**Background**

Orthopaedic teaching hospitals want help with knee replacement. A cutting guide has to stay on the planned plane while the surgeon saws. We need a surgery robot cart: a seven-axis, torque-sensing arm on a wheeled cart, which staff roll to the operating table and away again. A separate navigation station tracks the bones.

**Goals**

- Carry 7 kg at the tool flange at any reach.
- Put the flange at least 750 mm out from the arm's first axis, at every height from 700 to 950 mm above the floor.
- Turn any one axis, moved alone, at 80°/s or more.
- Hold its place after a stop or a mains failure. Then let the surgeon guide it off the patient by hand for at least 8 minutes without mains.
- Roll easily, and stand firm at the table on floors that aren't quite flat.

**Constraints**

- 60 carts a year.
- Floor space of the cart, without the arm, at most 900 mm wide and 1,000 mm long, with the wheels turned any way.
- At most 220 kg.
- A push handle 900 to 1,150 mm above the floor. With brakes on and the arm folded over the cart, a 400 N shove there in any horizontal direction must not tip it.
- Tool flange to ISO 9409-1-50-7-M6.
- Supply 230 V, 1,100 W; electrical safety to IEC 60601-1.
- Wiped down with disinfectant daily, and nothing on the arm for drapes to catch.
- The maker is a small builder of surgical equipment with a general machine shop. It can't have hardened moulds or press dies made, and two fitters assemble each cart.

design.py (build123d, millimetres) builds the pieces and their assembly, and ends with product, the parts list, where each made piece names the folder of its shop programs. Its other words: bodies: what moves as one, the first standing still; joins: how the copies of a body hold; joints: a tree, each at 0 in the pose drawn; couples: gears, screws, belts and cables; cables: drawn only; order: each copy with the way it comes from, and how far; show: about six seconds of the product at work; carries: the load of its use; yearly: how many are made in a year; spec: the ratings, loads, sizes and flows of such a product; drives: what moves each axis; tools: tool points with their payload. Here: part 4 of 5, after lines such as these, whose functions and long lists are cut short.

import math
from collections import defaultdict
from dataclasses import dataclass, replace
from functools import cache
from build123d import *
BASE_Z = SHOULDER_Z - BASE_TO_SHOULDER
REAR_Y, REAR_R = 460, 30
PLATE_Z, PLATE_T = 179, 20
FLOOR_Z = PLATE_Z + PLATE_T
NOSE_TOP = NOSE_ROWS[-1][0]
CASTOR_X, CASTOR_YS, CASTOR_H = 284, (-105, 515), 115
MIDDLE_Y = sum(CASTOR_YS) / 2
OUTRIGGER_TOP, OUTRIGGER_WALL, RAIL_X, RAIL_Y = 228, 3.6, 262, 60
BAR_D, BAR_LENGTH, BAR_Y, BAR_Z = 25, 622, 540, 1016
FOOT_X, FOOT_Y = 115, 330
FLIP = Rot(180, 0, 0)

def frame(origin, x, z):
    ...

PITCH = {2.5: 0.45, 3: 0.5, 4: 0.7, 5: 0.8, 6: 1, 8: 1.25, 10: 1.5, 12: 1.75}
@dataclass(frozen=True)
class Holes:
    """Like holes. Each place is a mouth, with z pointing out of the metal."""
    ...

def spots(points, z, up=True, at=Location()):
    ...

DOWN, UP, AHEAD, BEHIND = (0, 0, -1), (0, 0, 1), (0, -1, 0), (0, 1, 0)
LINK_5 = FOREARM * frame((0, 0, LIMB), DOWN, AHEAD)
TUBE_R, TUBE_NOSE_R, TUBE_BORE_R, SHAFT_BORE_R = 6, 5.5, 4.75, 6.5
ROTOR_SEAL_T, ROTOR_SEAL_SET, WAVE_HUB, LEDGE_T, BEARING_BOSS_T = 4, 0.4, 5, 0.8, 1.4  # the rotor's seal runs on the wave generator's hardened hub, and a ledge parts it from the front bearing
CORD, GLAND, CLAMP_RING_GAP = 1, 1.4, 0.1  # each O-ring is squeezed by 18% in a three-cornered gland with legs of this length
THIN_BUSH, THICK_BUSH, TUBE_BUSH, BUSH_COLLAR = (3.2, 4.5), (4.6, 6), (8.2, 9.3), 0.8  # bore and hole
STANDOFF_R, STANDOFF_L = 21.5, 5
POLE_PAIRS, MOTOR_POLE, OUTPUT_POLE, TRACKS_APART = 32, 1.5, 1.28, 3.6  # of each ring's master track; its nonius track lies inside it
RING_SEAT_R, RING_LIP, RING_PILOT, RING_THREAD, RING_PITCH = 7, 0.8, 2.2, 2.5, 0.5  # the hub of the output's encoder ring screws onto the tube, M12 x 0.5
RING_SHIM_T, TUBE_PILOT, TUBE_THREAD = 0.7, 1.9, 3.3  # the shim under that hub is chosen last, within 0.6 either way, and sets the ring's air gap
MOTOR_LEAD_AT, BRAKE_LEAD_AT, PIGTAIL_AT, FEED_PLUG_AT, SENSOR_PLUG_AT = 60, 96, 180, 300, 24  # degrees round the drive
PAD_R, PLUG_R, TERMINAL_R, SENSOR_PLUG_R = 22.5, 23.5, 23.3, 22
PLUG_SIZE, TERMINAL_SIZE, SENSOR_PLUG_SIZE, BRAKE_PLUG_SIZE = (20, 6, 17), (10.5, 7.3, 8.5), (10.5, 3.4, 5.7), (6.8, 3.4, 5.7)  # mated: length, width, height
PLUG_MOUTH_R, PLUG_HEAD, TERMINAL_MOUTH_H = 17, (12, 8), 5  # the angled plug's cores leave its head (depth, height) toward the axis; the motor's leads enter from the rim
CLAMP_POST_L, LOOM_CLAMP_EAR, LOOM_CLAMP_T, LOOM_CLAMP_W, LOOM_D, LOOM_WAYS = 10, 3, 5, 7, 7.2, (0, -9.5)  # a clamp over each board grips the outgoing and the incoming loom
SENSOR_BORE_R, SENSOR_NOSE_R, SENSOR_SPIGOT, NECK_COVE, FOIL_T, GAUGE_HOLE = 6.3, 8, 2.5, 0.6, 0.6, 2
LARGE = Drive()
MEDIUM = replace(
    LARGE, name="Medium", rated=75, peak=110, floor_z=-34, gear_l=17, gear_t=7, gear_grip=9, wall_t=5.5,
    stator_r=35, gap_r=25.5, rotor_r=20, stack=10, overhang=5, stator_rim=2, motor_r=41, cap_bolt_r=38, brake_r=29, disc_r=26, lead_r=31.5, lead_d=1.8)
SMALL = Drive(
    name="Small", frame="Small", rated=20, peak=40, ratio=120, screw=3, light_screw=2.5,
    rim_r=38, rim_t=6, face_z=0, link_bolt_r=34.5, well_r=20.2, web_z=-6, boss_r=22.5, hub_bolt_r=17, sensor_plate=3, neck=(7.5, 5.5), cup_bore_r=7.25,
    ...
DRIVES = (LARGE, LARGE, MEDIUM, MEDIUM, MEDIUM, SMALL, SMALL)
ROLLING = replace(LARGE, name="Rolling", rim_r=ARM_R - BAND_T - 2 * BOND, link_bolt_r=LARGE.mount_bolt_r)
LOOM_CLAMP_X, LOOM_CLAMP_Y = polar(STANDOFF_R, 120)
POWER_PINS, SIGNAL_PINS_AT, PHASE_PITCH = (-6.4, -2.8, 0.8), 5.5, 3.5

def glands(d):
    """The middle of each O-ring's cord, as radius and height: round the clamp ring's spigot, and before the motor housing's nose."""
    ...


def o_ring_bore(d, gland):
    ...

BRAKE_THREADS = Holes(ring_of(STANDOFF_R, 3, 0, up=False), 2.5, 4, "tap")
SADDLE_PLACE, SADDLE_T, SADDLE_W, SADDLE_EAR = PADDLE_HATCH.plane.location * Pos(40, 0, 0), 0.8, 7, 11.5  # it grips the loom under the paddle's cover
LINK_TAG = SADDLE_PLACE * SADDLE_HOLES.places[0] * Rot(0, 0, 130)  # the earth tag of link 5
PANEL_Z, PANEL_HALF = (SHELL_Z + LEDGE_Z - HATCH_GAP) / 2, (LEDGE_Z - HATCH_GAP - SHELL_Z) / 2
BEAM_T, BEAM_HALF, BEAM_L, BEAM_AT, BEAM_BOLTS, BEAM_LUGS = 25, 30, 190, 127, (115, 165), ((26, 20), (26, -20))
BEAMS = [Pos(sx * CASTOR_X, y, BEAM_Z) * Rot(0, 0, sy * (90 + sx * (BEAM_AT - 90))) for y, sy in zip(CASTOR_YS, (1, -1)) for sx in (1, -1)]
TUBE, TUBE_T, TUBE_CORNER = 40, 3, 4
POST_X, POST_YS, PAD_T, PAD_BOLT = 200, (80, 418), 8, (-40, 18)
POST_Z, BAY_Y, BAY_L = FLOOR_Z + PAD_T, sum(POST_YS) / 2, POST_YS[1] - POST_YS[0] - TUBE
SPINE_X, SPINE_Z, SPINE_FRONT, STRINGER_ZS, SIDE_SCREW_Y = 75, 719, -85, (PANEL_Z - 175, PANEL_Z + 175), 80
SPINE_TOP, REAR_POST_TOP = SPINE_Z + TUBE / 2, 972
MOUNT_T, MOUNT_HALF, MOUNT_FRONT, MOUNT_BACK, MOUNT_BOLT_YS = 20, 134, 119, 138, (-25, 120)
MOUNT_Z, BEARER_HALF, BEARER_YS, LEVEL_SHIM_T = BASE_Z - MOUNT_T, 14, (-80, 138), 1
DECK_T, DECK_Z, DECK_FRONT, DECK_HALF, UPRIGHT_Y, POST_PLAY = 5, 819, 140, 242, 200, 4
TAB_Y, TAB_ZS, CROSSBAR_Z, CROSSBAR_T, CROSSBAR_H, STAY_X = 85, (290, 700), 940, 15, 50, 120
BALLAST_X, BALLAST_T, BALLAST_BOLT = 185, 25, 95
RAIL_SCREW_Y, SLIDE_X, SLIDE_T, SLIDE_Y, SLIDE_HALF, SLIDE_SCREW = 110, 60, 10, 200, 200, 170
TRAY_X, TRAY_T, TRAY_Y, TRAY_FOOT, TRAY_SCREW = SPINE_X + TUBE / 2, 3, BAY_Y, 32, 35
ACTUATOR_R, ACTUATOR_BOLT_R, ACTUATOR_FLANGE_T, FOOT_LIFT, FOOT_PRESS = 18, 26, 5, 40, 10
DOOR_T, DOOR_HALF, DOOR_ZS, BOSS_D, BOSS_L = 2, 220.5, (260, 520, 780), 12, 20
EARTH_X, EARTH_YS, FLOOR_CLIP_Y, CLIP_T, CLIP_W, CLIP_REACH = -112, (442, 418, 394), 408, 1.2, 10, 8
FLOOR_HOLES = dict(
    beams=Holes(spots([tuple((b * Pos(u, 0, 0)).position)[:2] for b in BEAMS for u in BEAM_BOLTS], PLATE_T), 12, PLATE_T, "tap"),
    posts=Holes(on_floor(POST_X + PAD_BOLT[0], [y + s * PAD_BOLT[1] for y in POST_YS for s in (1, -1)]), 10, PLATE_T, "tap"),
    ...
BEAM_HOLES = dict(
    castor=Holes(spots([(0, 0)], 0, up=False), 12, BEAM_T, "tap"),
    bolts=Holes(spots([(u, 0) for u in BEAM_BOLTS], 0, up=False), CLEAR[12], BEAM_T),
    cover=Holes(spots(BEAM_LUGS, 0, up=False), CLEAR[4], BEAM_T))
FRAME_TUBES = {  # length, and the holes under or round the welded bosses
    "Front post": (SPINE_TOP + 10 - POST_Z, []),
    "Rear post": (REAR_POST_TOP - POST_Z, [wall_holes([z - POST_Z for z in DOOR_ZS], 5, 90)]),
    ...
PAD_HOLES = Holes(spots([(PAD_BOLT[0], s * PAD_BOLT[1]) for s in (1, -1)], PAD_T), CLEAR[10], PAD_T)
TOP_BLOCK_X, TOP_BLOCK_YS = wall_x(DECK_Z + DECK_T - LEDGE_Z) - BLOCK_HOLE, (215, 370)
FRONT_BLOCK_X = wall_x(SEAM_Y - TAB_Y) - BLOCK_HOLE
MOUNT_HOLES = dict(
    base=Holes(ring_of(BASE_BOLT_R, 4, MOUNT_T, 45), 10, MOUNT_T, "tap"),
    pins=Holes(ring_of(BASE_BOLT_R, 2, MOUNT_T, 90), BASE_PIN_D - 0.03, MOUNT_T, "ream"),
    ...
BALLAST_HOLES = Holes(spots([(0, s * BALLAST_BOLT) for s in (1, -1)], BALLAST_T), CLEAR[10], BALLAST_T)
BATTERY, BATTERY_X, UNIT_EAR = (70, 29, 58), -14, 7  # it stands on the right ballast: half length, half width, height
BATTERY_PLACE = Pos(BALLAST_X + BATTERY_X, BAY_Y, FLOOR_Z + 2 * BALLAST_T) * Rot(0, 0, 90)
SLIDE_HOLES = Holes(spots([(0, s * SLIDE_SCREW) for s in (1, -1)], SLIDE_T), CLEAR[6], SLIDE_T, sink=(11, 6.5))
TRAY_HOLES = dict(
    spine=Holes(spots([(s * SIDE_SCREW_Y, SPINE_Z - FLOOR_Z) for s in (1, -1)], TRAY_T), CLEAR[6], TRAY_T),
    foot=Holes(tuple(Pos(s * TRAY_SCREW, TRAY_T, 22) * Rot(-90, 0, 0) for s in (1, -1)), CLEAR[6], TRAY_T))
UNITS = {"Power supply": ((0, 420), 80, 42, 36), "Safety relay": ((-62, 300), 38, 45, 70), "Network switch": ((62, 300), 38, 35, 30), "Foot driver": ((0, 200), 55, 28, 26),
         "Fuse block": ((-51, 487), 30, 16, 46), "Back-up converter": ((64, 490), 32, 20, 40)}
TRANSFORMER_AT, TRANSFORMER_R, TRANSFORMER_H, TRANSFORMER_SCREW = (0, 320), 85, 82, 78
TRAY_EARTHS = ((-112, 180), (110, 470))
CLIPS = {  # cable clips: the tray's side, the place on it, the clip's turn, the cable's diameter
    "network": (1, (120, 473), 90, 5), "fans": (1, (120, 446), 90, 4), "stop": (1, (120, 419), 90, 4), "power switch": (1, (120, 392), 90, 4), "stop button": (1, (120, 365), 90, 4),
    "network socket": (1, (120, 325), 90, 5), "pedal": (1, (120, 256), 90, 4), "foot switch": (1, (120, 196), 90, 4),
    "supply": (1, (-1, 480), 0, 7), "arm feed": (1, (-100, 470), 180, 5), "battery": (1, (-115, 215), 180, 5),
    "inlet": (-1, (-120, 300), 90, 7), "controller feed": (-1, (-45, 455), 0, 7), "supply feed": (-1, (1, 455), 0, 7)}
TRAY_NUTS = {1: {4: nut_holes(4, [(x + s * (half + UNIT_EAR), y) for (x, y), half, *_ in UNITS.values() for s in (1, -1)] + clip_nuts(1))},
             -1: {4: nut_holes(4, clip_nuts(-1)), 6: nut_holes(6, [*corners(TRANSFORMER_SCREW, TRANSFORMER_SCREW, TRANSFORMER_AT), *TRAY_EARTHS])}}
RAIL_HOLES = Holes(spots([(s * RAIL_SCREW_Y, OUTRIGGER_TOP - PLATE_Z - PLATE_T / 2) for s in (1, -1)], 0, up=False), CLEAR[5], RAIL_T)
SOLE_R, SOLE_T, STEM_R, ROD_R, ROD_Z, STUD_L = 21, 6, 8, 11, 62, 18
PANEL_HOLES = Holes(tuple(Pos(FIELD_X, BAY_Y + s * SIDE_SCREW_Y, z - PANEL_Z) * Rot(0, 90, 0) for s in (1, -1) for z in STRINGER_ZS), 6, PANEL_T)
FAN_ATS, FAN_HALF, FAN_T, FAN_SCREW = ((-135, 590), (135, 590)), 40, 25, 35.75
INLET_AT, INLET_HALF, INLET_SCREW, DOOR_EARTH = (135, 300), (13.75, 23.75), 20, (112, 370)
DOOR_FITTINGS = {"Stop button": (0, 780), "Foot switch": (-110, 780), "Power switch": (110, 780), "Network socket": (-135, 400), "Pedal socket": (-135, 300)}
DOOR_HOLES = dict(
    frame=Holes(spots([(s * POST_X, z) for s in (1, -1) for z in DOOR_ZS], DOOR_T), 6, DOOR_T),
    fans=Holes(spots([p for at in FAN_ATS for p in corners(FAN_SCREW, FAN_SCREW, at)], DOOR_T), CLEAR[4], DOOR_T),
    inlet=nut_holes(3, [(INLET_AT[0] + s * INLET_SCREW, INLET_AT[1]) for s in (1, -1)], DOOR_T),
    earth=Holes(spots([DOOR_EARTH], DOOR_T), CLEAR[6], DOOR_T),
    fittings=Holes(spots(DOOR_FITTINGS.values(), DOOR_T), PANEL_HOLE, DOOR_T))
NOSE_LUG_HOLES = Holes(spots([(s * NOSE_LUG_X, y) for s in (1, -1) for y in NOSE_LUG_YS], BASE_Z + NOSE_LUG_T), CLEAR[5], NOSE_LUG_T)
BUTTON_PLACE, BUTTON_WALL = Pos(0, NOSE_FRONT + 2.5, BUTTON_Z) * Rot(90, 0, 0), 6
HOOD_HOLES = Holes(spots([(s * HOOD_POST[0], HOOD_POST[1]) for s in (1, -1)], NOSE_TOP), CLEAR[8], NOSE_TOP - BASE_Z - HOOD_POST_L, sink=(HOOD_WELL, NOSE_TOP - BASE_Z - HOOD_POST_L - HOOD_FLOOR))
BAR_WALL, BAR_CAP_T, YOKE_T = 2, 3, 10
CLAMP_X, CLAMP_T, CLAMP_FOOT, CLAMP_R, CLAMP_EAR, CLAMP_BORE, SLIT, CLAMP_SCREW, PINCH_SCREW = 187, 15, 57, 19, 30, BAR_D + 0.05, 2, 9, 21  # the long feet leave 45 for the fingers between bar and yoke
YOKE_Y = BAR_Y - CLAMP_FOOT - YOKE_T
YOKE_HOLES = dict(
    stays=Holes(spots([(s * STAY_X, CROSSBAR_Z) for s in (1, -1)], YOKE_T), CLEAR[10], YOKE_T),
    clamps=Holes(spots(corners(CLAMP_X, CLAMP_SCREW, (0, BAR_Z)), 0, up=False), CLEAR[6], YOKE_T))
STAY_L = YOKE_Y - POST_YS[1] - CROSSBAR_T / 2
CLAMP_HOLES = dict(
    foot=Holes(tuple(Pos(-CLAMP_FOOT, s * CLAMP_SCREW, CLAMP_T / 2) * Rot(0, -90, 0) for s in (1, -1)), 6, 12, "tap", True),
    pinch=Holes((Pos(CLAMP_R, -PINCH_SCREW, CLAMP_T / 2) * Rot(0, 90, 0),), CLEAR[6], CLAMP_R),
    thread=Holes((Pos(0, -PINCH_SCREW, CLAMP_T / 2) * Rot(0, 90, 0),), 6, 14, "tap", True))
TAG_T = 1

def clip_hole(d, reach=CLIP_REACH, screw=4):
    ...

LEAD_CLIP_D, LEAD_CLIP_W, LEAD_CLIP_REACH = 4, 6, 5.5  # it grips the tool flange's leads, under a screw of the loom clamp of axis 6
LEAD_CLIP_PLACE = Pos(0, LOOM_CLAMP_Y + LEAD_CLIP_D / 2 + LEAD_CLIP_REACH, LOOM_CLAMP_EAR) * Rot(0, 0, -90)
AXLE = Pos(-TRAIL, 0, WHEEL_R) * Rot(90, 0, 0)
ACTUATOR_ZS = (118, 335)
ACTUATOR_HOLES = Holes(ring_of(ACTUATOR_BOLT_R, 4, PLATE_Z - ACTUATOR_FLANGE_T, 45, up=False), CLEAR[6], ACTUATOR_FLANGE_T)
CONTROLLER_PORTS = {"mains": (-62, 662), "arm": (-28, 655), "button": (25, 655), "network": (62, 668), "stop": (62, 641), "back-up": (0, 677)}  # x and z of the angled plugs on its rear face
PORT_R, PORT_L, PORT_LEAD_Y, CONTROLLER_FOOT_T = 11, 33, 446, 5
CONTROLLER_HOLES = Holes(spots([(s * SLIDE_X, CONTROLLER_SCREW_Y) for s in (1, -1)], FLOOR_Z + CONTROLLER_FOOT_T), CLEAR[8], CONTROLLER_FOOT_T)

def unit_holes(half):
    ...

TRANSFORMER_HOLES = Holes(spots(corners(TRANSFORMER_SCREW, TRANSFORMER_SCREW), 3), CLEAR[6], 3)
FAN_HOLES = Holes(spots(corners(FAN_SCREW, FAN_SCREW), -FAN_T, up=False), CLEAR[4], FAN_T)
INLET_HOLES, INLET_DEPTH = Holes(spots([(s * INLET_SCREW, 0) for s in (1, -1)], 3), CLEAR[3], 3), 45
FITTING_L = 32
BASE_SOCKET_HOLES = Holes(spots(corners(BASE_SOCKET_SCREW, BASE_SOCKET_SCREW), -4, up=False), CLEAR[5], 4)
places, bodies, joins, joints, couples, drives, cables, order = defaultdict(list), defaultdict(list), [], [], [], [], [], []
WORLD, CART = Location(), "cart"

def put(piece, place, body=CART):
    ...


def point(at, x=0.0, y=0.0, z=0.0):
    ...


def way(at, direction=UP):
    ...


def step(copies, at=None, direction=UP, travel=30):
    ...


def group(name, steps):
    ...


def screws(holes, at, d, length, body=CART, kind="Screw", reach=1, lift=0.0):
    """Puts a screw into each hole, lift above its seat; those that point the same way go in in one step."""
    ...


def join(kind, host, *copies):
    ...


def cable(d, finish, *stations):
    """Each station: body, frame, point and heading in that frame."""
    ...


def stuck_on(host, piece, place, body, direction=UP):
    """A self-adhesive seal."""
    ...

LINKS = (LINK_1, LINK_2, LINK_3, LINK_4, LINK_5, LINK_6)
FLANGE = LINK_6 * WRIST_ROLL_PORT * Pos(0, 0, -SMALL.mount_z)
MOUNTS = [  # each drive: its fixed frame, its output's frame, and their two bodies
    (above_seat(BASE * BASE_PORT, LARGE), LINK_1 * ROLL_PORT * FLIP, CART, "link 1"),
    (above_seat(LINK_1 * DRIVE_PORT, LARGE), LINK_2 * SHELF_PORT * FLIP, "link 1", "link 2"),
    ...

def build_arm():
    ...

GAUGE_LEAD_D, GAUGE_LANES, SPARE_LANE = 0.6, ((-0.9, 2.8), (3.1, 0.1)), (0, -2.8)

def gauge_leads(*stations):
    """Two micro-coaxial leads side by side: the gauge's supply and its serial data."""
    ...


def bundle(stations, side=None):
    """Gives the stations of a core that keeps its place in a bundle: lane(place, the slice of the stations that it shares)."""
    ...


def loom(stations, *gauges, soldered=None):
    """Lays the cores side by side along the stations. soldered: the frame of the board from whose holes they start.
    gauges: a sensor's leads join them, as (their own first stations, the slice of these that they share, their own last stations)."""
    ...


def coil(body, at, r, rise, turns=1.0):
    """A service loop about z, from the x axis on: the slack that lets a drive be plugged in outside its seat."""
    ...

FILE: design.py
def wire_arm():
    """Each drive leaves the bench with its outgoing loom soldered in, threaded and tested. A loom is clamped at both ends, and twists over the whole length between them."""
    right, left = (1, 0, 0), (-1, 0, 0)
    on = lambda k, *stations: [(f"link {k}", LINKS[k - 1], p, heading) for p, heading in stations]

    def at_board(axis, *stations, turn=0):
        """Stations over a board: x, y and the height above it."""
        return [(MOUNTS[axis - 1][2], MOUNTS[axis - 1][0] * Rot(0, 0, turn), (x, y, DRIVES[axis - 1].board_top - h), heading) for (x, y, h), heading in stations]

    def at_output(axis, *stations):
        return [(MOUNTS[axis - 1][3], MOUNTS[axis - 1][1], p, heading) for p, heading in stations]

    def outgoing(axis, *stations, gauges=()):
        """From a board's holes through its clamp and its drive."""
        arch = at_board(axis, ((-PLUG_R, 0, 0), DOWN), ((LOOM_CLAMP_X, LOOM_WAYS[0], high), right), ((0, 0, high + LOOM_CLAMP_X), UP), ((0, 0, -STANDOFF_L), UP))
        return loom([*arch, *at_output(axis, ((0, 0, DRIVES[axis - 1].well_z + BUSH_COLLAR), UP)), *stations], *gauges, soldered=MOUNTS[axis - 1][0])

    def gauge(axis):
        d = DRIVES[axis - 1]
        return at_output(axis, ((d.neck[0] + FOIL_T, 0, d.hub_z - d.neck[1] / 2 - 1), (1, 0, 1)), *(((d.gauge_hole_r, 0, z), UP) for z in (d.hub_z, d.well_z)))

    high = CLAMP_POST_L + LOOM_CLAMP_EAR
    clamped = lambda axis: at_board(axis, *(((LOOM_CLAMP_X + s * LOOM_CLAMP_W / 2, LOOM_WAYS[1], high), right) for s in (-1, 1)))
    incoming = lambda axis: clamped(axis) + at_board(axis, ((PLUG_MOUTH_R, 0, PLUG_SIZE[2] - PLUG_HEAD[1] / 2), right), turn=FEED_PLUG_AT)
    sensor_pin = lambda axis, along: at_board(axis, ((SENSOR_PLUG_R, along, SENSOR_PLUG_SIZE[2]), UP), turn=SENSOR_PLUG_AT)
    to_sensor_plug = lambda axis, along=0: at_board(axis, ((SENSOR_PLUG_R - 6, along - 3, SENSOR_PLUG_SIZE[2] + 6), (1, 0.8, 0.3)), turn=SENSOR_PLUG_AT) + sensor_pin(axis, along)

    floor = BASE_Z + LOOM_D
    loom([(CART, WORLD, (0, 0, MOUNT_Z + 8), UP), (CART, WORLD, (0, 0, BASE_Z - 6), UP), (CART, WORLD, (-14, 5, floor), (-1, 0.6, 0)),
          *coil(CART, Pos(0, 0, floor) * Rot(0, 0, 180), 52, 12), (CART, WORLD, (-44, -20, floor + 15), (1, -0.6, 0.1)), *incoming(1)])
    neck = lambda k, turns: on(k, ((170, -8, 10), (-0.6, -0.7, 0.7))) + coil(f"link {k}", LINKS[k - 1] * frame((158, 8, 0), (0, 0, 1), left), 32, 22, turns)
    for k in (1, 3):
        way_on = on(k, ((104, 52, 26), (-1, 0.8, -0.2)), ((52, 91, 12), (-1, 0.45, -0.1)))
        outgoing(k, *neck(k, 1), *way_on, *incoming(k + 1), gauges=[(gauge(k), slice(5, -1), to_sensor_plug(k + 1))])
    for k in (2, 4):
        shelf = coil(f"link {k}", LINKS[k - 1] * frame((6, 58, 0), left, BEHIND), 34, 14, 1.25)
        way_on = on(k, ((59, 68, 19), (1, -0.2, -0.6)), ((94, 51, -4), (1, -0.9, -0.7)))
        outgoing(k, *on(k, ((-6, 53, -14), (-0.8, 0.7, -1)), ((-38, 58, -16), (-0.7, 0.1, 1))), *shelf[1:], *way_on, *incoming(k + 1), gauges=[(gauge(k), slice(5, -1), to_sensor_plug(k + 1))])

    # One loom runs from board 5 to board 6. The saddle parts the twist of axis 5, which a coil in link 5 takes, from that of axis 6, which a loop in the wrist takes.
    saddle = [("link 5", LINK_5 * SADDLE_PLACE, (s * SADDLE_W / 2, 0, LOOM_D / 2), left) for s in (1, -1)]
    paddle = [*neck(5, 1), *on(5, ((104, 50, 12), (-1, 0.75, -0.5)), ((68, 74, 0), (-1, 0.65, 0))), *saddle, *on(5, ((12, 85.5, 0), left))]
    through = at_output(6, ((0, 0, SMALL.well_z + BUSH_COLLAR), DOWN)) + at_board(6, ((0, 0, PLUG_HEAD[1]), DOWN))
    wrist = on(6, ((2, -30, -1), AHEAD), ((-15, -56, 6), (-1, -0.1, 0.2)), ((-41, -38, 15), (-0.3, 1, 0.6)), ((-49, -6, 40), (-0.5, 1, -0.1)), ((-58, 8, 12), (0.1, -0.4, -1)), ((-44, -12, 2), (1, -0.6, 0.4)))
    last = len(paddle) + 5
    lane = outgoing(5, *paddle, *through, *wrist, *incoming(6),
                    gauges=[(gauge(5), slice(5, -1), to_sensor_plug(6, -2)), (gauge(6) + on(5, ((6, 81, 2), left)), slice(last, -1), to_sensor_plug(6, 1))])
    # The earth of link 5 is a fifth core, of 0.75 mm2: it shares the earth's hole in board 5, and turns back to its tag behind the saddle.
    to_tag = [("link 5", LINK_5 * LINK_TAG, p, heading) for p, heading in (((4, 12, 3), (1, -0.2, 0)), ((21, 0, 3), (0.6, -1, 0)), ((17, -5, 2), (-1, 0.2, 0)), ((9, 0, TAG_T + 0.8), left))]
    cable(1.6, "yellow plastic", *lane((0.6, POWER_PINS[2]), slice(1)), *lane(SPARE_LANE, slice(1, last - 1)), *to_tag)
    loom(at_board(6, ((-PLUG_R, 0, 0), DOWN)) + on(6, ((-21, -17, 0), (0.5, -1, 0)), ((-6, -26, 8), (1, 0, 0.3))) + at_board(7, ((PLUG_R, 0, PLUG_SIZE[2]), UP), turn=FEED_PLUG_AT), soldered=MOUNTS[5][0])

    gauge_leads(*gauge(7), ("link 7", FLANGE, (SMALL.gauge_hole_r, 0, 1), UP))
    # From the flange: the data cable, the tool's supply and return, and the flange's earth. A loop between the flange and a clip takes their twist.
    clip = MOUNTS[5][0] * Pos(LOOM_CLAMP_X, 0, SMALL.clamp_z) * Rot(0, 180, 0) * LEAD_CLIP_PLACE
    lane = bundle([("link 7", FLANGE, (0, 0, 1), DOWN), *on(6, ((38, -1, 0), left), ((21, -11, -3), (-0.9, -1, -0.4)), ((-17, -47, -14), (-1, -0.3, 0)), ((-53, -39, -8), (-1, 0.8, 0.3)),
                                                        ((-68, -2, -12), (0.4, 1, -0.9)), ((-52, 3, -27), (1, -0.5, -0.5)), ((-32, -11, -29), (1, -0.7, 0.2))),
                   *(("link 6", clip, (0, s * LEAD_CLIP_W / 2, LEAD_CLIP_D / 2 + CLIP_T), AHEAD) for s in (1, -1))])
    to_earth_hole = on(6, ((17, -30, -16), (0.6, -0.6, 1)), ((21, -33, 19), (-0.2, 0.6, 1)), ((18, -7, 32), BEHIND), ((27, 13, 22), (1, 0.7, -0.7))) + at_board(7, ((PLUG_R, -POWER_PINS[2], 0), UP), turn=PIGTAIL_AT)
    for size, finish, at, last in ((2, "green silicone", (0.9, 0), sensor_pin(7, -0.5)), (1, "red plastic", (-0.3, 1.2), sensor_pin(7, 2.5)), (1, "black plastic", (-0.3, -1.2), sensor_pin(7, 3.8)),
                                   (1.6, "yellow plastic", (-1.1, 0), to_earth_hole)):
        cable(size, finish, *lane(at), *last)

def build_frame():
    """The welded frame, from its rear beam outward."""
    across, along = Rot(0, 90, 0), Rot(-90, 0, 0)
    side = lambda s: Rot(0, 0, 90 - 90 * s)
    steps, posts = [], {}

    def weld(piece, place, direction, *hosts):
        copy = put(piece, place)
        steps.append(step(copy, WORLD if steps else None, direction, 60))
        for host in hosts:
            join("weld", host, copy)
        return copy

    def bosses(tube, piece, place, sunk=0):
        for mouth in FRAME_TUBES[piece][1][0].places:
            weld("Weld boss", place * mouth * Pos(0, 0, -sunk), way(place * mouth), tube)

    beam = weld("Rear beam", Pos(TUBE / 2 - POST_X, POST_YS[1], SPINE_Z) * across, UP)
    spines = {s: weld("Spine", Pos(s * SPINE_X, SPINE_FRONT, SPINE_Z) * along * side(s), AHEAD, beam) for s in (1, -1)}
    for s in (1, -1):
        bosses(spines[s], "Spine", Pos(s * SPINE_X, SPINE_FRONT, SPINE_Z) * along * side(s), BOSS_L)
        strut = weld("Front strut", Pos(s * (SPINE_X + TUBE / 2), POST_YS[0], SPINE_Z) * Rot(0, s * 90, 0), UP, spines[s])
        posts[s] = [weld(piece, Pos(s * POST_X, y, POST_Z), (s, 0, 0), host) for piece, y, host in zip(("Front post", "Rear post"), POST_YS, (strut, beam))]
        for post, y in zip(posts[s], POST_YS):
            weld("Post pad", Pos(s * POST_X, y, FLOOR_Z) * side(s), DOWN, post)
        for z in STRINGER_ZS:
            place = Pos(s * POST_X, POST_YS[0] + TUBE / 2, z) * along * side(s)
            bosses(weld("Stringer", place, (s, 0, 0), *posts[s]), "Stringer", place)
        bosses(posts[s][1], "Rear post", Pos(s * POST_X, POST_YS[1], POST_Z))
        for z in TAB_ZS:
            weld("Shell tab", frame((s * (POST_X + TUBE / 2), TAB_Y, z), (s, 0, 0), BEHIND), (s, 0, 0), posts[s][0])
        weld("Bearer", Pos(s * SPINE_X, 0, SPINE_TOP), UP, spines[s])
    uprights = [weld("Deck upright", Pos(s * SPINE_X, UPRIGHT_Y, SPINE_TOP), UP, spines[s]) for s in (1, -1)]
    rear_posts = [posts[s][1] for s in (1, -1)]
    weld("Deck", Pos(0, 0, DECK_Z), AHEAD, *uprights, *rear_posts)
    weld("Crossbar", frame((0, POST_YS[1] - CROSSBAR_T / 2, CROSSBAR_Z), (1, 0, 0), BEHIND), BEHIND, *rear_posts)
    ends = [(spines[s], frame((s * SPINE_X, SPINE_FRONT, SPINE_Z), (1, 0, 0), AHEAD)) for s in (1, -1)]
    ends += [(post, Pos(s * POST_X, y, POST_Z + FRAME_TUBES[name][0])) for s in (1, -1) for post, y, name in zip(posts[s], POST_YS, ("Front post", "Rear post"))]
    for tube, place in ends:
        plug = put("Tube plug", place)
        join("press", tube, plug)
        steps.append(step(plug, place, UP, 15))
    return group("frame", steps)


TRAYS = {s: frame((s * TRAY_X, TRAY_Y, FLOOR_Z), (0, s, 0), (s, 0, 0)) for s in (1, -1)}
DOOR = frame((0, REAR_Y - DOOR_T, 0), (-1, 0, 0), BEHIND)
CLIP_PLACES = {name: (TRAYS[s] * Pos(*at, TRAY_T) * Rot(0, 0, turn), d) for name, (s, at, turn, d) in CLIPS.items()} | {"left foot": (Pos(0, FLOOR_CLIP_Y, FLOOR_Z) * Rot(0, 0, 90), 4)}
EARTHS = dict(  # each earth wire has a tag and a screw of its own, on bare metal
    zip(("inlet", "to door", "to tray"), (Pos(0, 0, PLATE_Z) * p * Rot(0, 0, 180) for p in FLOOR_HOLES["earth"].places)),
    tray=TRAYS[-1] * Pos(*TRAY_EARTHS[0], TRAY_T) * Rot(0, 0, -90), to_arm=TRAYS[-1] * Pos(*TRAY_EARTHS[1], TRAY_T) * Rot(0, 0, 90),
    arm=Pos(0, 0, MOUNT_Z) * MOUNT_HOLES["earth"].places[0] * Rot(0, 0, 90), door=DOOR * Pos(*DOOR_EARTH, 0) * FLIP * Rot(0, 0, 90))


def earth(name, length):
    place = EARTHS[name]
    return [step(put("Earth tag M6", place), place, UP, 10), *screws(Holes(spots([(0, 0)], TAG_T), 6, TAG_T), place, 6, length)]


def clinched(sheet, at, size, holes):
    nuts = [put(f"Clinch nut M{size}", at * p) for p in holes.places]
    join("press", sheet, *nuts)
    return step(nuts, at, DOWN, 10)


def fit_clip(name):
    place, d = CLIP_PLACES[name]
    return [step(put(f"Cable clip {d}", place), place, UP, 15), *screws(clip_hole(d), place, 4, 8, kind="Button screw")]


def fit_units(behind_stringer):
    """The units on the control tray. Those that the frame's upper stringer hides from a driver go on at the bench; the fuses stand in their block's upper face."""
    steps = []
    for name, (at, half, *_) in UNITS.items():
        if (at[1] > STRINGER_ZS[1] - TUBE / 2 - FLOOR_Z) == behind_stringer:
            place = TRAYS[1] * Pos(*at, TRAY_T)
            steps += [step(put(name, place), place, UP, 130), *screws(unit_holes(half), place, 4, 8)]
    return steps


def fit_castors():
    for k, beam in enumerate(BEAMS, 1):
        under, swivel, wheel = Pos(*tuple(beam.position)[:2], 0), f"castor {k}", f"castor {k} wheels"
        castor = [put("Castor stem", under), put("Castor body", under, swivel), put("Castor pedal", under, swivel), put("Castor wheels", under * AXLE, wheel)]
        order.extend([step(put("Castor spacer", under * Pos(0, 0, CASTOR_H)), WORLD, DOWN, 45), step(castor, WORLD, DOWN, 65)])
        joints.append({"name": f"{swivel} swivel", "type": "hinge", "on": CART, "moves": swivel, "at": point(under, z=CASTOR_H - 20), "axis": UP})
        joints.append({"name": f"{swivel} roll", "type": "hinge", "on": swivel, "moves": wheel, "at": point(under * AXLE), "axis": BEHIND})


def build_chassis():
    """On trestles, from the floor plate to the arm's mounting plate."""
    order.append(step(put("Floor plate", Pos(0, 0, PLATE_Z))))
    for beam in BEAMS:
        order.extend([step(put("Outrigger beam", beam), WORLD, DOWN), *screws(BEAM_HOLES["bolts"], beam, 12, 40)])
    for s, name in ((1, "right foot"), (-1, "left foot")):
        at = Pos(s * FOOT_X, FOOT_Y, 0)
        actuator = [put("Actuator case", at), put("Actuator rod", at, name)]
        foot, sole = put("Foot", at * Pos(0, 0, SOLE_T), name), put("Sole", at, name)
        join("glue", foot, sole)
        order.extend([step(actuator, WORLD, DOWN, 170), *screws(ACTUATOR_HOLES, at, 6, 16), step(foot, WORLD, DOWN, 20), step(sole, WORLD, DOWN, 10)])
        joints.append({"name": name, "type": "slide", "on": CART, "moves": name, "at": point(at, z=160), "axis": UP, "range": [-FOOT_PRESS, FOOT_LIFT]})
        drives.append({"joint": name, "by": actuator, "rated": 1000, "peak": 1500, "speed": 8, "brake": True})  # a self-locking screw is its brake
        ballast, rail = Pos(s * BALLAST_X, BAY_Y, FLOOR_Z), Pos(s * SLIDE_X, SLIDE_Y, FLOOR_Z)
        order.extend([*(step(put("Ballast", ballast * Pos(0, 0, z)), WORLD) for z in (0, BALLAST_T)), *screws(BALLAST_HOLES, ballast * Pos(0, 0, BALLAST_T), 10, 65),
                      step(put("Controller rail", rail), WORLD), *screws(SLIDE_HOLES, rail, 6, 16)])
    order.extend([*earth("inlet", 12), *earth("to door", 12), *earth("to tray", 12), *fit_clip("left foot")])
    for s, name in ((1, "Control tray"), (-1, "Mains tray")):
        tray = put(name, TRAYS[s])
        bench_units = [*fit_clip("supply"), *fit_units(behind_stringer=True)] if s > 0 else []
        order.extend([group(name.lower(), [step(tray), *(clinched(tray, TRAYS[s], size, holes) for size, holes in TRAY_NUTS[s].items()), *bench_units]),
                      step(f"@{name.lower()}", WORLD, UP, 150), *screws(TRAY_HOLES["foot"], TRAYS[s], 6, 12)])
    order.extend([build_frame(), step("@frame", WORLD, UP, 560)])
    for pad in places["Post pad"]:
        order.extend(screws(PAD_HOLES, pad, 10, 25))
    for s in (1, -1):
        order.extend(screws(TRAY_HOLES["spine"], TRAYS[s], 5, 12))

    # The units go in through the open sides and the controller slides in from behind, so each comes out without the others.
    order.extend(fit_units(behind_stringer=False))
    place = TRAYS[-1] * Pos(*TRANSFORMER_AT, TRAY_T)
    order.extend([step(put("Transformer", place), place, UP, 150), *screws(TRANSFORMER_HOLES, place, 6, 10), *earth("tray", 8), *earth("to_arm", 8),
                  *(s for name in CLIPS if name != "supply" for s in fit_clip(name)), step(put("Controller", WORLD), WORLD, BEHIND, 490), *screws(CONTROLLER_HOLES, WORLD, 8, 16)])
    order.extend([step(put("Battery", BATTERY_PLACE), WORLD, (1, 0, 0), 130), *screws(unit_holes(BATTERY[0]), BATTERY_PLACE, 4, 10)])

    mount = Pos(0, 0, MOUNT_Z)
    plate_copy, pins = put("Mounting plate", mount), [put("Dowel 8x20", mount * p * Pos(0, 0, -12)) for p in MOUNT_HOLES["pins"].places]
    join("press", plate_copy, *pins)
    order.append(step([put("Levelling shim", mount * p * Pos(0, 0, -MOUNT_T - LEVEL_SHIM_T)) for p in MOUNT_HOLES["bolts"].places], WORLD, UP, 10))
    order.extend([group("mounting plate", [step(plate_copy), step(pins, WORLD), step(put("Base socket", mount), WORLD, DOWN), *screws(BASE_SOCKET_HOLES, mount, 5, 12)]),
                  step("@mounting plate", WORLD, UP, 80), *screws(MOUNT_HOLES["bolts"], mount, 10, 20), *earth("arm", 12)])


def with_blocks(piece, blocks, gasket=None):
    """A shell with its glued blocks and their inserts."""
    shell = put(piece, WORLD)
    steps = [stuck_on(shell, gasket, WORLD, CART, DOWN)] if gasket else []
    for place in blocks:
        block, insert = put("Shell block", place), put("Insert M4", place * FLIP)
        join("glue", shell, block)
        join("press", block, insert)  # knurled, and melted in
        steps += [step(block, place, (-1, 0, 0)), step(insert, place, DOWN, 10)]
    return group(piece.lower(), [step(shell), *steps])


def fitting(name, place, wall):
    return [step(put(name, place), place, UP, 40), step(put("Panel nut", place * Pos(0, 0, -wall) * FLIP), place, DOWN, 35)]


def build_covers():
    into_block = Holes(spots([(0, 0)], -DECK_T, up=False), 5, DECK_T)
    front_blocks = [frame((s * FRONT_BLOCK_X, TAB_Y, z), (s, 0, 0), AHEAD) for s in (1, -1) for z in TAB_ZS]
    top_blocks = [frame((s * TOP_BLOCK_X, y, DECK_Z + DECK_T), (s, 0, 0), UP) for s in (1, -1) for y in TOP_BLOCK_YS]
    for piece, blocks, gasket, direction, travel in (("Front shell", front_blocks, None, AHEAD, 260), ("Top shell", top_blocks, "Top gasket", UP, 170)):
        order.extend([with_blocks(piece, blocks, gasket), step(f"@{piece.lower()}", WORLD, direction, travel)])
        for block in blocks:
            order.extend(screws(into_block, block, 4, 12))

    button, top = BUTTON_PLACE * Pos(0, 0, 3), Pos(0, 0, NOSE_TOP)
    nose, hood, plugs = put("Nose", WORLD), put("Nose hood", WORLD), [put("Blanking plug", p) for p in HOOD_HOLES.places]
    join("press", hood, *plugs)
    order.extend([group("nose", [step(nose), step(put("Bezel", BUTTON_PLACE), BUTTON_PLACE), *fitting("Guide button", button, 3 + BUTTON_WALL),
                                 stuck_on(nose, "Nose gasket", WORLD, CART, (0, 0.8, -0.6)), stuck_on(nose, "Arm wiper", top * Rot(0, 0, 180), CART)]),
                  step("@nose", WORLD, AHEAD, 180), *screws(NOSE_LUG_HOLES, WORLD, 5, 20),
                  step([put("Hood standoff", Pos(0, 0, MOUNT_Z) * p) for p in MOUNT_HOLES["hood"].places], WORLD, UP, 16),
                  group("hood", [step(hood), stuck_on(hood, "Hood gasket", WORLD, CART, (0, -0.6, -0.8)), stuck_on(hood, "Arm wiper", top, CART)]),
                  step("@hood", WORLD, (0, 0.6, 0.8), 150), *screws(HOOD_HOLES, WORLD, 8, 16), step(plugs, WORLD, UP, 10)])

    yoke, bar = frame((0, YOKE_Y, 0), (-1, 0, 0), BEHIND), frame((BAR_CAP_T - BAR_LENGTH / 2, BAR_Y, BAR_Z), UP, (1, 0, 0))
    collars = [frame((s * CLAMP_X - CLAMP_T / 2, BAR_Y, BAR_Z), BEHIND, (1, 0, 0)) for s in (1, -1)]
    cap_places = [bar * FLIP, bar * Pos(0, 0, BAR_LENGTH - 2 * BAR_CAP_T)]
    tube, clamps, caps = put("Push bar", bar), [put("Bar clamp", p) for p in collars], [put("Bar cap", p) for p in cap_places]
    join("glue", tube, *caps)
    join("clamp", tube, *clamps)
    order.extend([group("push bar", [step(put("Yoke", yoke)), step(clamps, WORLD, BEHIND), *screws(YOKE_HOLES["clamps"], yoke, 6, 20), step(tube, bar, UP, 540),
                                     *(s for collar in collars for s in screws(CLAMP_HOLES["pinch"], collar, 6, 30)), *(step(cap, p, UP, 15) for cap, p in zip(caps, cap_places))]),
                  step([put("Stay", frame((s * STAY_X, YOKE_Y - STAY_L, CROSSBAR_Z), (1, 0, 0), BEHIND)) for s in (1, -1)], WORLD, BEHIND, 50),
                  step("@push bar", WORLD, BEHIND), *screws(YOKE_HOLES["stays"], yoke, 10, 70)])

    for s in (1, -1):
        panel, rail = Pos(0, 0, PANEL_Z) * Rot(0, 90 - 90 * s, 0), frame((s * RAIL_X, MIDDLE_Y, OUTRIGGER_TOP), (0, s, 0), (-s, 0, 0))
        order.extend([step(put("Side panel", panel), WORLD, (s, 0, 0), 50), *screws(PANEL_HOLES, panel, 5, 12, kind="Button screw"),
                      step(put("Side rail", rail), WORLD, (s, 0, 0)), *screws(RAIL_HOLES, rail, 5, 10, kind="Button screw")])

    sheet, inlet, fans = put("Rear door", DOOR), DOOR * Pos(*INLET_AT, DOOR_T), [DOOR * Pos(*at, 0) for at in FAN_ATS]
    door = [step(sheet), clinched(sheet, DOOR, 3, DOOR_HOLES["inlet"]), step([put("Fan", fan) for fan in fans], DOOR, DOWN), *screws(DOOR_HOLES["fans"], DOOR, 4, 35, kind="Button screw"),
            step([put("Lock nut M4", fan * p) for fan in fans for p in FAN_HOLES.places], DOOR, DOWN, 12), step(put("Mains inlet", inlet), DOOR, UP, 50), *screws(INLET_HOLES, inlet, 3, 8),
            *screws(DOOR_HOLES["earth"], DOOR, 6, 12, kind="Button screw"), step(put("Earth tag M6", EARTHS["door"]), DOOR, DOWN, 12), step(put("Lock nut M6", EARTHS["door"] * Pos(0, 0, TAG_T)), DOOR, DOWN, 12)]
    for name, at in DOOR_FITTINGS.items():
        door += fitting(name, DOOR * Pos(*at, DOOR_T), DOOR_T)
    order.extend([group("door", door), step("@door", DOOR, UP, 60), *screws(DOOR_HOLES["frame"], DOOR, 5, 10, kind="Button screw")])

    turn = Pos(0, 2 * MIDDLE_Y, 0) * Rot(0, 0, 180)
    for beam, (name, place) in zip(BEAMS, (("Front right", WORLD), ("Front left", WORLD), ("Rear right", turn), ("Rear left", turn))):
        lid, inserts = put(f"{name} outrigger cover", place), [put("Insert M4", beam * Pos(u, v, BEAM_T) * FLIP) for u, v in BEAM_LUGS]
        join("press", lid, *inserts)  # knurled, and melted in
        sx, sy = math.copysign(1, beam.position.X), math.copysign(1, beam.position.Y - MIDDLE_Y)
        order.extend([group(f"{name.lower()} cover", [step(lid), step(inserts, WORLD, DOWN, 12)]), {"put": [f"@{name.lower()} cover"], "path": [[0, 12 * sy, 68], [60 * sx, 90 * sy, 0]]},
                      *screws(BEAM_HOLES["cover"], beam, 4, 35, reach=45)])


def wire_cart():
    run = lambda d, finish, *stations: cable(d, finish, *((CART, WORLD, p, heading) for p, heading in stations))
    port = lambda name, heading: ((CONTROLLER_PORTS[name][0] - PORT_R * heading[0], PORT_LEAD_Y, CONTROLLER_PORTS[name][1] - PORT_R * heading[2]), heading)
    behind_door = lambda at, depth, dx=0: ((dx - at[0], REAR_Y - depth, at[1]), AHEAD)
    from_fitting = lambda name: behind_door(DOOR_FITTINGS[name], FITTING_L)
    control, mains = (lambda u, v, over, heading, s=s: (point(TRAYS[s], u, v, TRAY_T + over), heading) for s in (1, -1))
    tag = lambda name, sense: (point(EARTHS[name], 18, 0, TAG_T), way(EARTHS[name], (0, 0, sense)))
    left, right = (-1, 0, 0), (1, 0, 0)

    def held(name, heading, aside=(0, 0)):
        """Into a clip and out of it."""
        place, d = CLIP_PLACES[name]
        middle = Vector(point(place, aside[0], 0, d / 2 + CLIP_T + aside[1]))
        return [(tuple(middle + Vector(heading) * k * (CLIP_W / 2 + 0.5)), heading) for k in (-1, 1)]

    run(7, "grey rubber", behind_door(INLET_AT, INLET_DEPTH), ((-140, 385, 340), UP), ((-125, 418, 440), UP), ((-106, 408, 492), (0.2, -0.8, 0.6)), *held("inlet", AHEAD), mains(-84, 305, 16, (-0.4, -1, 0)))
    run(7, "grey rubber", mains(-45, 392, 18, UP), *held("controller feed", UP), ((-105, 324, 690), BEHIND), ((-108, 410, 675), (0, 1, -0.2)), port("mains", right))
    run(7, "grey rubber", mains(1, 404, 18, UP), *held("supply feed", UP), ((-103, 248, 735), UP), ((-60, 248, 778), right), ((60, 248, 778), right), ((103, 248, 735), DOWN),
        *held("supply", DOWN), control(-1, 462, 4.7, DOWN))
    run(3, "yellow rubber", behind_door(INLET_AT, INLET_DEPTH, 8), ((-127, 398, 275), DOWN), ((-129, 428, 240), (0, 0.7, -0.7)), tag("inlet", -1))
    run(3, "yellow rubber", tag("to door", 1), ((-116, 412, 255), (0.3, 0, 1)), ((-108, 425, 325), (0, 0.3, 1)), tag("door", -1))
    run(3, "yellow rubber", tag("to tray", 1), ((-122, 378, 290), (0.1, -0.1, 1)), ((-120, 364, 345), (0.2, -0.2, 1)), tag("tray", -1))
    run(3, "yellow rubber", tag("to_arm", 1), ((-116, 146, 715), (0, 0.3, 1)), ((-104, 156, 770), (0.5, 0, 1)), ((-65, 148, 792), (1, -0.2, 0)), tag("arm", -1))
    run(5, "red rubber", control(-62, 462, 12, UP), control(-62, 471, 12, UP))  # 24 V, from the supply to the fuses, and from these to relay, network switch and converter
    run(6, "red rubber", control(-66, 471, 41, DOWN), control(-66, 345, 41, DOWN))
    run(4, "red rubber", control(-42, 471, 41, DOWN), control(10, 395, 43, (0, 0.7, -1)), control(44, 335, 20, DOWN))
    run(5, "red rubber", control(-21, 490, 22, BEHIND), control(32, 490, 22, BEHIND))
    run(5, "red rubber", control(-45, 255, 14, DOWN), control(-45, 228, 14, DOWN))
    run(5, "red rubber", (point(BATTERY_PLACE, -55, 18, BATTERY[2]), UP), ((135, 165, 350), (-0.5, -0.6, 0.6)), *held("battery", UP), ((122, 130, 490), UP), ((122, 138, 570), (0, 0.3, 1)), control(-80, 395, 22, BEHIND))
    for k, (x, z) in enumerate(FAN_ATS):
        for finish, j in (("red rubber", -1), ("black rubber", 1)):
            aside = (0.8 * (2 * k - 1), 0.8 * j)
            over = [((118 + j, 425, 668), (0, 0.6, 1)), ((80, 454.5 + j, 692), left), ((-95, 454.5 + j, 686), (-1, 0, -0.3))] if k else [((120 + j, 420, 652), (0.7, 0.7, 0))]
            fused = [control(-28 + aside[0], 471, 41 + aside[1], DOWN), control(0, 446 + aside[0], 41 + aside[1], BEHIND), control(72, 446 + aside[0], 41 + aside[1], BEHIND)]
            run(1.6, finish, *fused, *held("fans", BEHIND, aside), *over, ((-x, REAR_Y - DOOR_T - FAN_T / 2 + j, z + FAN_HALF), DOWN))
    run(4, "yellow rubber", from_fitting("Stop button"), ((60, 385, 780), right), ((135, 382, 730), DOWN), ((140, 414, 600), (-0.2, 0.1, -1)), *held("stop button", AHEAD),
        control(88, 356, 30, (1, -0.8, -0.3)), control(30, 334, 40, AHEAD), control(-24, 322, 40, AHEAD))
    run(4, "yellow rubber", from_fitting("Pedal socket"), ((150, 395, 330), UP), ((135, 385, 425), (-0.4, 0.4, 1)), *held("pedal", AHEAD), control(20, 258, 11, AHEAD), control(-24, 263, 11, AHEAD))
    run(4, "black rubber", from_fitting("Power switch"), ((-70, 370, 797), right), ((90, 362, 797), right), ((150, 372, 735), DOWN), ((128, 402, 628), (-0.5, 0.3, -1)), *held("power switch", AHEAD),
        control(80, 392, 3.2, AHEAD))
    run(4, "yellow rubber", control(-24, 338, 58, BEHIND), control(62, 372, 54, (-0.2, 1, 0.5)), control(96, 406, 28, (-1, 0.4, 0.6)), *held("stop", BEHIND), ((103, 415, 634), (0, 1, 0.4)), port("stop", left))
    run(5, "red rubber", control(-92, 345, 12, UP), control(-100, 400, 10, UP), *held("arm feed", UP), ((101, 156, 742), UP), ((66, 160, 775), left), ((26, 150, 742), (-0.4, -0.6, -0.7)),
        ((5, 100, MOUNT_Z - 27), AHEAD), ((5, 40, MOUNT_Z - 27), AHEAD))
    run(5, "blue rubber", from_fitting("Network socket"), ((145, 398, 430), UP), ((122, 412, 500), (-0.5, 0, 1)), *held("network socket", AHEAD), control(100, 325, 3.7, AHEAD))
    run(5, "blue rubber", control(88, 335, 22, UP), control(86, 430, 22, UP), *held("network", BEHIND), ((102, 418, 669), BEHIND), port("network", left))
    run(4, "black rubber", from_fitting("Foot switch"), ((135, 392, 765), (0.5, -0.4, -0.8)), ((165, 390, 690), DOWN), ((165, 405, 480), DOWN), ((118, 408, 405), (-0.6, -0.4, -0.6)),
        *held("foot switch", AHEAD), control(55, 200, 16, AHEAD))
    run(4, "black rubber", control(55, 182, 17, BEHIND), ((FOOT_X, FOOT_Y, ACTUATOR_ZS[1]), DOWN))
    run(4, "black rubber", control(30, 172, 18, DOWN), ((143, 305, 345), (0.4, 1, -0.4)), ((140, 360, 305), (-0.2, 1, -1)), ((100, 432, 218), (-0.7, 0.2, -0.7)), ((55, FLOOR_CLIP_Y, FLOOR_Z + 3.2), left),
        *held("left foot", left), ((-84, FLOOR_CLIP_Y, FLOOR_Z + 3.2), left), ((-101, FLOOR_CLIP_Y, 222), UP), ((-106, 358, 330), (0, -0.3, 1)), ((-111, 344, 362), AHEAD), ((-FOOT_X, FOOT_Y, ACTUATOR_ZS[1]), DOWN))
    over_beam = lambda name, z: [((CONTROLLER_PORTS[name][0], y, height), heading) for y, height, heading in ((300, 725, BEHIND), (PORT_LEAD_Y - 32, z, BEHIND), (PORT_LEAD_Y, z - 32, DOWN))]
    run(9, "black rubber", ((-3, 40, MOUNT_Z - 27), BEHIND), ((-3, 110, MOUNT_Z - 27), BEHIND), *over_beam("arm", 762), port("arm", DOWN))
    run(5, "black rubber", control(64, 510, 22, UP), ((72, 320, 764), left), ((0, 375, 764), BEHIND), *over_beam("back-up", 762)[1:], port("back-up", DOWN))
    run(4, "black rubber", (point(BUTTON_PLACE, z=3 - FITTING_L), BEHIND), ((35, -30, 712), BEHIND), ((35, 150, 705), BEHIND), *over_beam("button", 757), port("button", DOWN))


build_chassis()
build_arm()
build_covers()
fit_castors()
wire_arm()
wire_cart()


def copies(piece, shape):
    return [place * shape for place in places[piece]]


# ================================================================ The parts list
def made(material, finish, *names, **more):
    return {name: {"folder": name.lower().replace(" ", "_"), "material": material, "finish": finish, **more} for name in names}


def bought(name, material, finish, grams, threads=()):
    return {"bought": name, "material": material, "finish": finish, "grams": grams, **({"threads": list(threads)} if threads else {})}


def thread(male, d, z0, z1, at=WORLD, pitch=None):
    return {"male": male, "d": d, "pitch": pitch or PITCH[d], "from": point(at, z=z0), "to": point(at, z=z1)}


def taps(holes):
    return [thread(False, holes.d, 0, -holes.depth, p) for p in holes.places]


def standoff(name, d, length, stud, grams, material="brass"):
    return bought(name, material, "nickel", grams, [thread(True, d, 0, -stud), thread(False, d, length, length - min(length - 0.5, 12))])


WHITE, RED, BLACK, FRAME_GREY = "#f2f2f2 paint", "#c8413a paint", "#262626 paint", "#55554f paint"
ALLOY, STEEL, STAINLESS = "aluminium 7075-T6", "mild steel S235", "stainless steel 303"
pieces = {
    **made("aluminium A356", WHITE, "Arm base", "Inner link", "Outer link", "Forearm link", "Wrist link"),
    **made("resin", WHITE, "Link cover", "Paddle cover", "Wrist cover"),
    **made("foam", "light grey foam", "Link gasket", "Paddle gasket", "Wrist gasket", "Link seal", "Wrist seal"),  # closed-cell EPDM
    **made("PTFE", "white plastic", "Link slide ring", "Wrist slide ring"),
    **made("silicone", "white silicone", "Trim ring"),
    **made("rubber EPDM", "white rubber", "Arm wiper"),
    **made(ALLOY, "aluminium", "Encoder hub", threads=[thread(False, 2 * TUBE_R, RING_LIP + RING_PILOT + RING_THREAD, RING_LIP + RING_PILOT, pitch=RING_PITCH)]),
    **made(ALLOY, "#77756a anodised aluminium", *(f"{d.name} output flange" for d in (ROLLING, LARGE, SMALL))),
    **made("PETG", "black plastic", "Loom clamp"),
    **made("aluminium 5052-H32", WHITE, "Band half", "Rear door"),
    **made(ALLOY, "#6f6e66 anodised aluminium", "Tool flange", "Flange skirt"),
    **made("FR4", "green", "Joint board"),
    **made(STEEL, FRAME_GREY, "Floor plate", "Outrigger beam", "Ballast", "Post pad", "Bearer", "Deck", "Shell tab", "Crossbar", "Weld boss", *FRAME_TUBES),
    **made(STEEL, "zinc steel", "Mounting plate", "Control tray", "Mains tray"),
    **made("aluminium 6061-T6", "aluminium", "Castor spacer", "Controller rail"),
    **made("aluminium 6061-T6", "#262626 anodised aluminium", "Yoke", "Stay", "Bar clamp"),
    **made("aluminium 5052-H32", BLACK, "Side rail"),
    **made("ABS V0", WHITE, "Front shell", "Top shell", "Side panel"),
    **made("ABS", "white plastic", "Shell block"),
    **made("resin", RED, "Nose", "Nose hood"),
    **made("PETG", BLACK, *(f"{end} {side} outrigger cover" for end in ("Front", "Rear") for side in ("right", "left"))),
    **made("stainless steel 304", "stainless steel", "Push bar"),
    **made(STAINLESS, "stainless steel", "Bar cap", "Bezel"),
    **made(STAINLESS, "blackened steel", "Foot", threads=[thread(True, 10, ROD_Z - SOLE_T + 2.5, ROD_Z - SOLE_T + STUD_L)]),
    **made("rubber NBR", "black rubber", "Sole")}

GEARS = {"Large": ("strain wave reducer, high-torque light cup set 25, 160 to 1, with a ground seal hub, average 140 N m, peak 229 N m, momentary 408 N m", 186, 70, 170),
         "Medium": ("strain wave reducer, short cup set 25, 160 to 1, with a ground seal hub, average 75 N m, peak 123 N m, momentary 184 N m", 130, 50, 120),
         "Small": ("strain wave reducer, short cup set 17, 120 to 1, with a ground seal hub, average 27 N m, peak 37 N m, momentary 71 N m", 48, 20, 47)}
MOTORS = {"Large": ("frameless torque motor 85 x 13, bore 51, 48 V, 1.4 N m, peak 3.9 N m, 2400 rpm, with thermistor", 333, 120),
          "Medium": ("frameless torque motor 70 x 10, bore 40, 48 V, 0.75 N m, peak 2.1 N m, 3500 rpm, with thermistor", 195, 72),
          "Small": ("frameless torque motor 50 x 8, bore 26, 48 V, 0.25 N m, peak 0.7 N m, 5000 rpm, with thermistor", 84, 33)}
BRAKES = {"Large": ("spring-applied hollow-shaft brake 2 N m, 24 V 8 W, 68 x 10", 185, 28),
          "Medium": ("spring-applied hollow-shaft brake 1 N m, 24 V 7 W, 58 x 10", 125, 20),
          "Small": ("spring-applied hollow-shaft brake 0.3 N m, 24 V 4 W, 48 x 8", 55, 12)}
for d in (LARGE, MEDIUM, SMALL):
    (gear, *gear_grams), (motor, *motor_grams), (brake, *brake_grams) = GEARS[d.name], MOTORS[d.name], BRAKES[d.name]
    pieces |= made(ALLOY, "aluminium", *(f"{d.name} {part}" for part in ("gear housing", "motor housing", "rotor shaft", "brake cap")))
    pieces |= {f"{d.name} brake": bought(brake, "steel and copper", "zinc steel", brake_grams[0], taps(BRAKE_THREADS)), f"{d.name} brake disc": bought(brake, "steel with linings", "black linings", brake_grams[1])}
    pieces |= made("stainless steel 304", "stainless steel", f"{d.name} cable tube", threads=[thread(True, 2 * TUBE_R, TUBE_PILOT, TUBE_PILOT + TUBE_THREAD - 0.5, pitch=RING_PITCH)])
    pieces |= {f"{d.name} {part}": bought(gear, "alloy steel", "bright steel", grams) for part, grams in zip(("circular spline", "flexspline", "wave generator"), gear_grams)}
    pieces |= {f"{d.name} stator": bought(motor, "laminated steel and copper", "copper", motor_grams[0]), f"{d.name} rotor": bought(motor, "steel with neodymium magnets", "nickel", motor_grams[1])}

for d, rollers, balls, grams in (  # the rotor's bearings have C4 clearance: their aluminium shaft grows into them as it warms
        (LARGE, "crossed roller bearing 60 x 90 x 13, split outer ring, 24.3 kN", "thin ball bearing 6706 C4, 30 x 37 x 4, sealed", (173, 127, 5, 3, 6, 1.9, 1, 2.6)),
        (SMALL, "crossed roller bearing 40 x 65 x 10, split outer ring, 10.6 kN", "thin ball bearing 6705 C4, 25 x 32 x 4, sealed", (93, 67, 4, 3, 3, 1, 0.4, 2.3))):
    pieces |= made(ALLOY, "aluminium", *(f"{d.name} {part}" for part in ("output hub", "clamp ring")))
    pieces |= {f"{d.name} {gland} O-ring": {"bought": f"ORING {o_ring_bore(d, gland)}x{CORD}", "material": "rubber NBR"} for gland in glands(d)}
    pieces |= made("stainless steel 420", "stainless steel", f"{d.name} torque sensor")
    pieces |= {
        f"{d.name} roller bearing outer ring": bought(rollers, "bearing steel", "ground steel", grams[0]), f"{d.name} roller bearing inner ring": bought(rollers, "bearing steel", "ground steel", grams[1]),
        f"{d.name} front bearing outer ring": bought(balls, "bearing steel", "ground steel", grams[2]), f"{d.name} front bearing inner ring": bought(balls, "bearing steel", "ground steel", grams[3]),
        f"{d.name} sensor shim": bought(f"diamond-coated friction shim for a bolt circle of {2 * d.hub_bolt_r:g}", "spring steel", "nickel", grams[5]),
        f"{d.name} cup shim": bought(f"diamond-coated friction shim for a bolt circle of {2 * d.cup_bolt_r:g}", "spring steel", "nickel", grams[6]),
        f"{d.name} lip seal": bought(f"shaft seal {2 * d.boss_r:g} x {2 * d.seal[0]} x {d.seal[1]}, FKM", "rubber FKM", "brown rubber", grams[4]),
        f"{d.name} rotor seal": bought(f"springless low-friction shaft seal {2 * d.front_bearing[0]:g} x {2 * d.front_bearing[1]:g} x {ROTOR_SEAL_T}, FKM", "rubber FKM", "brown rubber", grams[7]),
        f"{d.name} lead sleeve": bought(f"insulating sleeve 1.4 x {GAUGE_HOLE} x {d.sensor_plate:g}", "PA6", "white plastic", 0.01),
        f"{d.name} gauge foil": bought(f"two-channel shear gauge bridge with serial converters, for a {2 * d.neck[0]:g} mm shaft, 3.3 V", "polyimide", "amber plastic", 0.4)}

CASTOR, ACTUATOR = "medical twin-wheel castor 100, stem M12 x 60, total brake, 110 kg", "in-line linear actuator 24 V 40 W, 1000 N, stroke 50, self-locking, with limit switches and two load switches, set to 60 N and 300 N"
PANEL_THREAD = [thread(True, 22, 0, -18, pitch=1)]
pieces |= {
    "Rear bearing outer ring": bought("thin ball bearing 6704 C4, 20 x 27 x 4", "bearing steel", "ground steel", 3.5),
    "Rear bearing inner ring": bought("thin ball bearing 6704 C4, 20 x 27 x 4", "bearing steel", "ground steel", 2.4),
    "Tube bearing outer ring": bought("thin ball bearing 6701, 12 x 18 x 4", "bearing steel", "ground steel", 1.9),
    "Tube bearing inner ring": bought("thin ball bearing 6701, 12 x 18 x 4", "bearing steel", "ground steel", 1.2),
    "Bearing shim": bought("shim ring 24 x 27, 0.1 to 0.3 thick as measured", "spring steel", "bright steel", 0.2),
    "Encoder shim": bought("shim ring 9.5 x 11.4, 0.1 to 1.3 thick as measured", "stainless steel", "bright steel", 0.2),
    **{f"{d.name} link shim": bought(f"diamond-coated friction shim for a bolt circle of {2 * d.link_bolt_r:g}", "spring steel", "nickel", grams) for d, grams in ((LARGE, 3), (ROLLING, 4))},
    "Large mount shim": bought(f"diamond-coated friction shim for a bolt circle of {2 * LARGE.mount_bolt_r:g}, with two driver holes", "spring steel", "nickel", 4),
    "Large gear shim": bought(f"diamond-coated friction shim for a bolt circle of {2 * LARGE.gear_bolt_r:g}", "spring steel", "nickel", 3),
    "Tube seal": bought("shaft seal 12 x 16 x 3, FKM", "rubber FKM", "brown rubber", 0.6),
    **{name: bought(f"slit, collared insulating bush {bore} x {hole} x 3", "PA6", "white plastic", 0.1) for name, (bore, hole) in (("Thin bush", THIN_BUSH), ("Thick bush", THICK_BUSH), ("Tube bush", TUBE_BUSH))},
    "Sealing washer": bought("nylon sealing washer 3.2 x 6 x 0.5", "PA6", "white plastic", 0.02),
    "Motor encoder ring": bought(f"nonius encoder magnet ring 34.5 x 20 x 2, {POLE_PAIRS} pole pairs of {MOTOR_POLE} mm, on a hub for bonding", "ferrite on steel", "black", 9),
    "Output encoder ring": bought(f"nonius encoder magnet ring 29 x 14 x 2, {POLE_PAIRS} pole pairs of {OUTPUT_POLE} mm", "ferrite on steel", "black", 7),
    **{f"{way_out.title()} harness plug": bought(f"keyed, latching board connector with {way_out} crimp plug, 3 power poles 20 A and 5 signal poles 3 A", "PA6", "yellow plastic", grams)
       for way_out, grams in (("angled", 7), ("straight", 6))},
    "Lead clip": bought(f"nylon P-clip {LEAD_CLIP_D} mm, {LEAD_CLIP_W} wide, M2.5, black", "PA6", "black plastic", 0.3),
    "Cable saddle": bought("two-hole cable saddle 7 mm, 7 wide, M3", "stainless steel", "stainless steel", 1.6),
    "Motor terminal": bought("screw terminal block for boards, 3 poles 17 A, 3.5 mm pitch", "PA6", "green plastic", 1.8),
    "Brake plug": bought("keyed board connector with plug, 4 poles 1 A, 1.25 mm pitch", "PA6", "white plastic", 0.3),
    "Sensor plug": bought("keyed board connector with plug, 7 poles 1 A, 1.25 mm pitch", "PA6", "white plastic", 0.4),
    "Tool connector": bought("flange connector insert, 8 poles, in a knurled brass shell", "PBT-GF30 and brass", "#2c4526 plastic", 9),
    "Board standoff": standoff("brass spacer bolt M2.5, 5 long, stud 6", 2.5, STANDOFF_L, 6, 1),
    "Clamp post": standoff("brass spacer bolt M2.5, 10 long, stud 5", 2.5, CLAMP_POST_L, 5, 1.5),
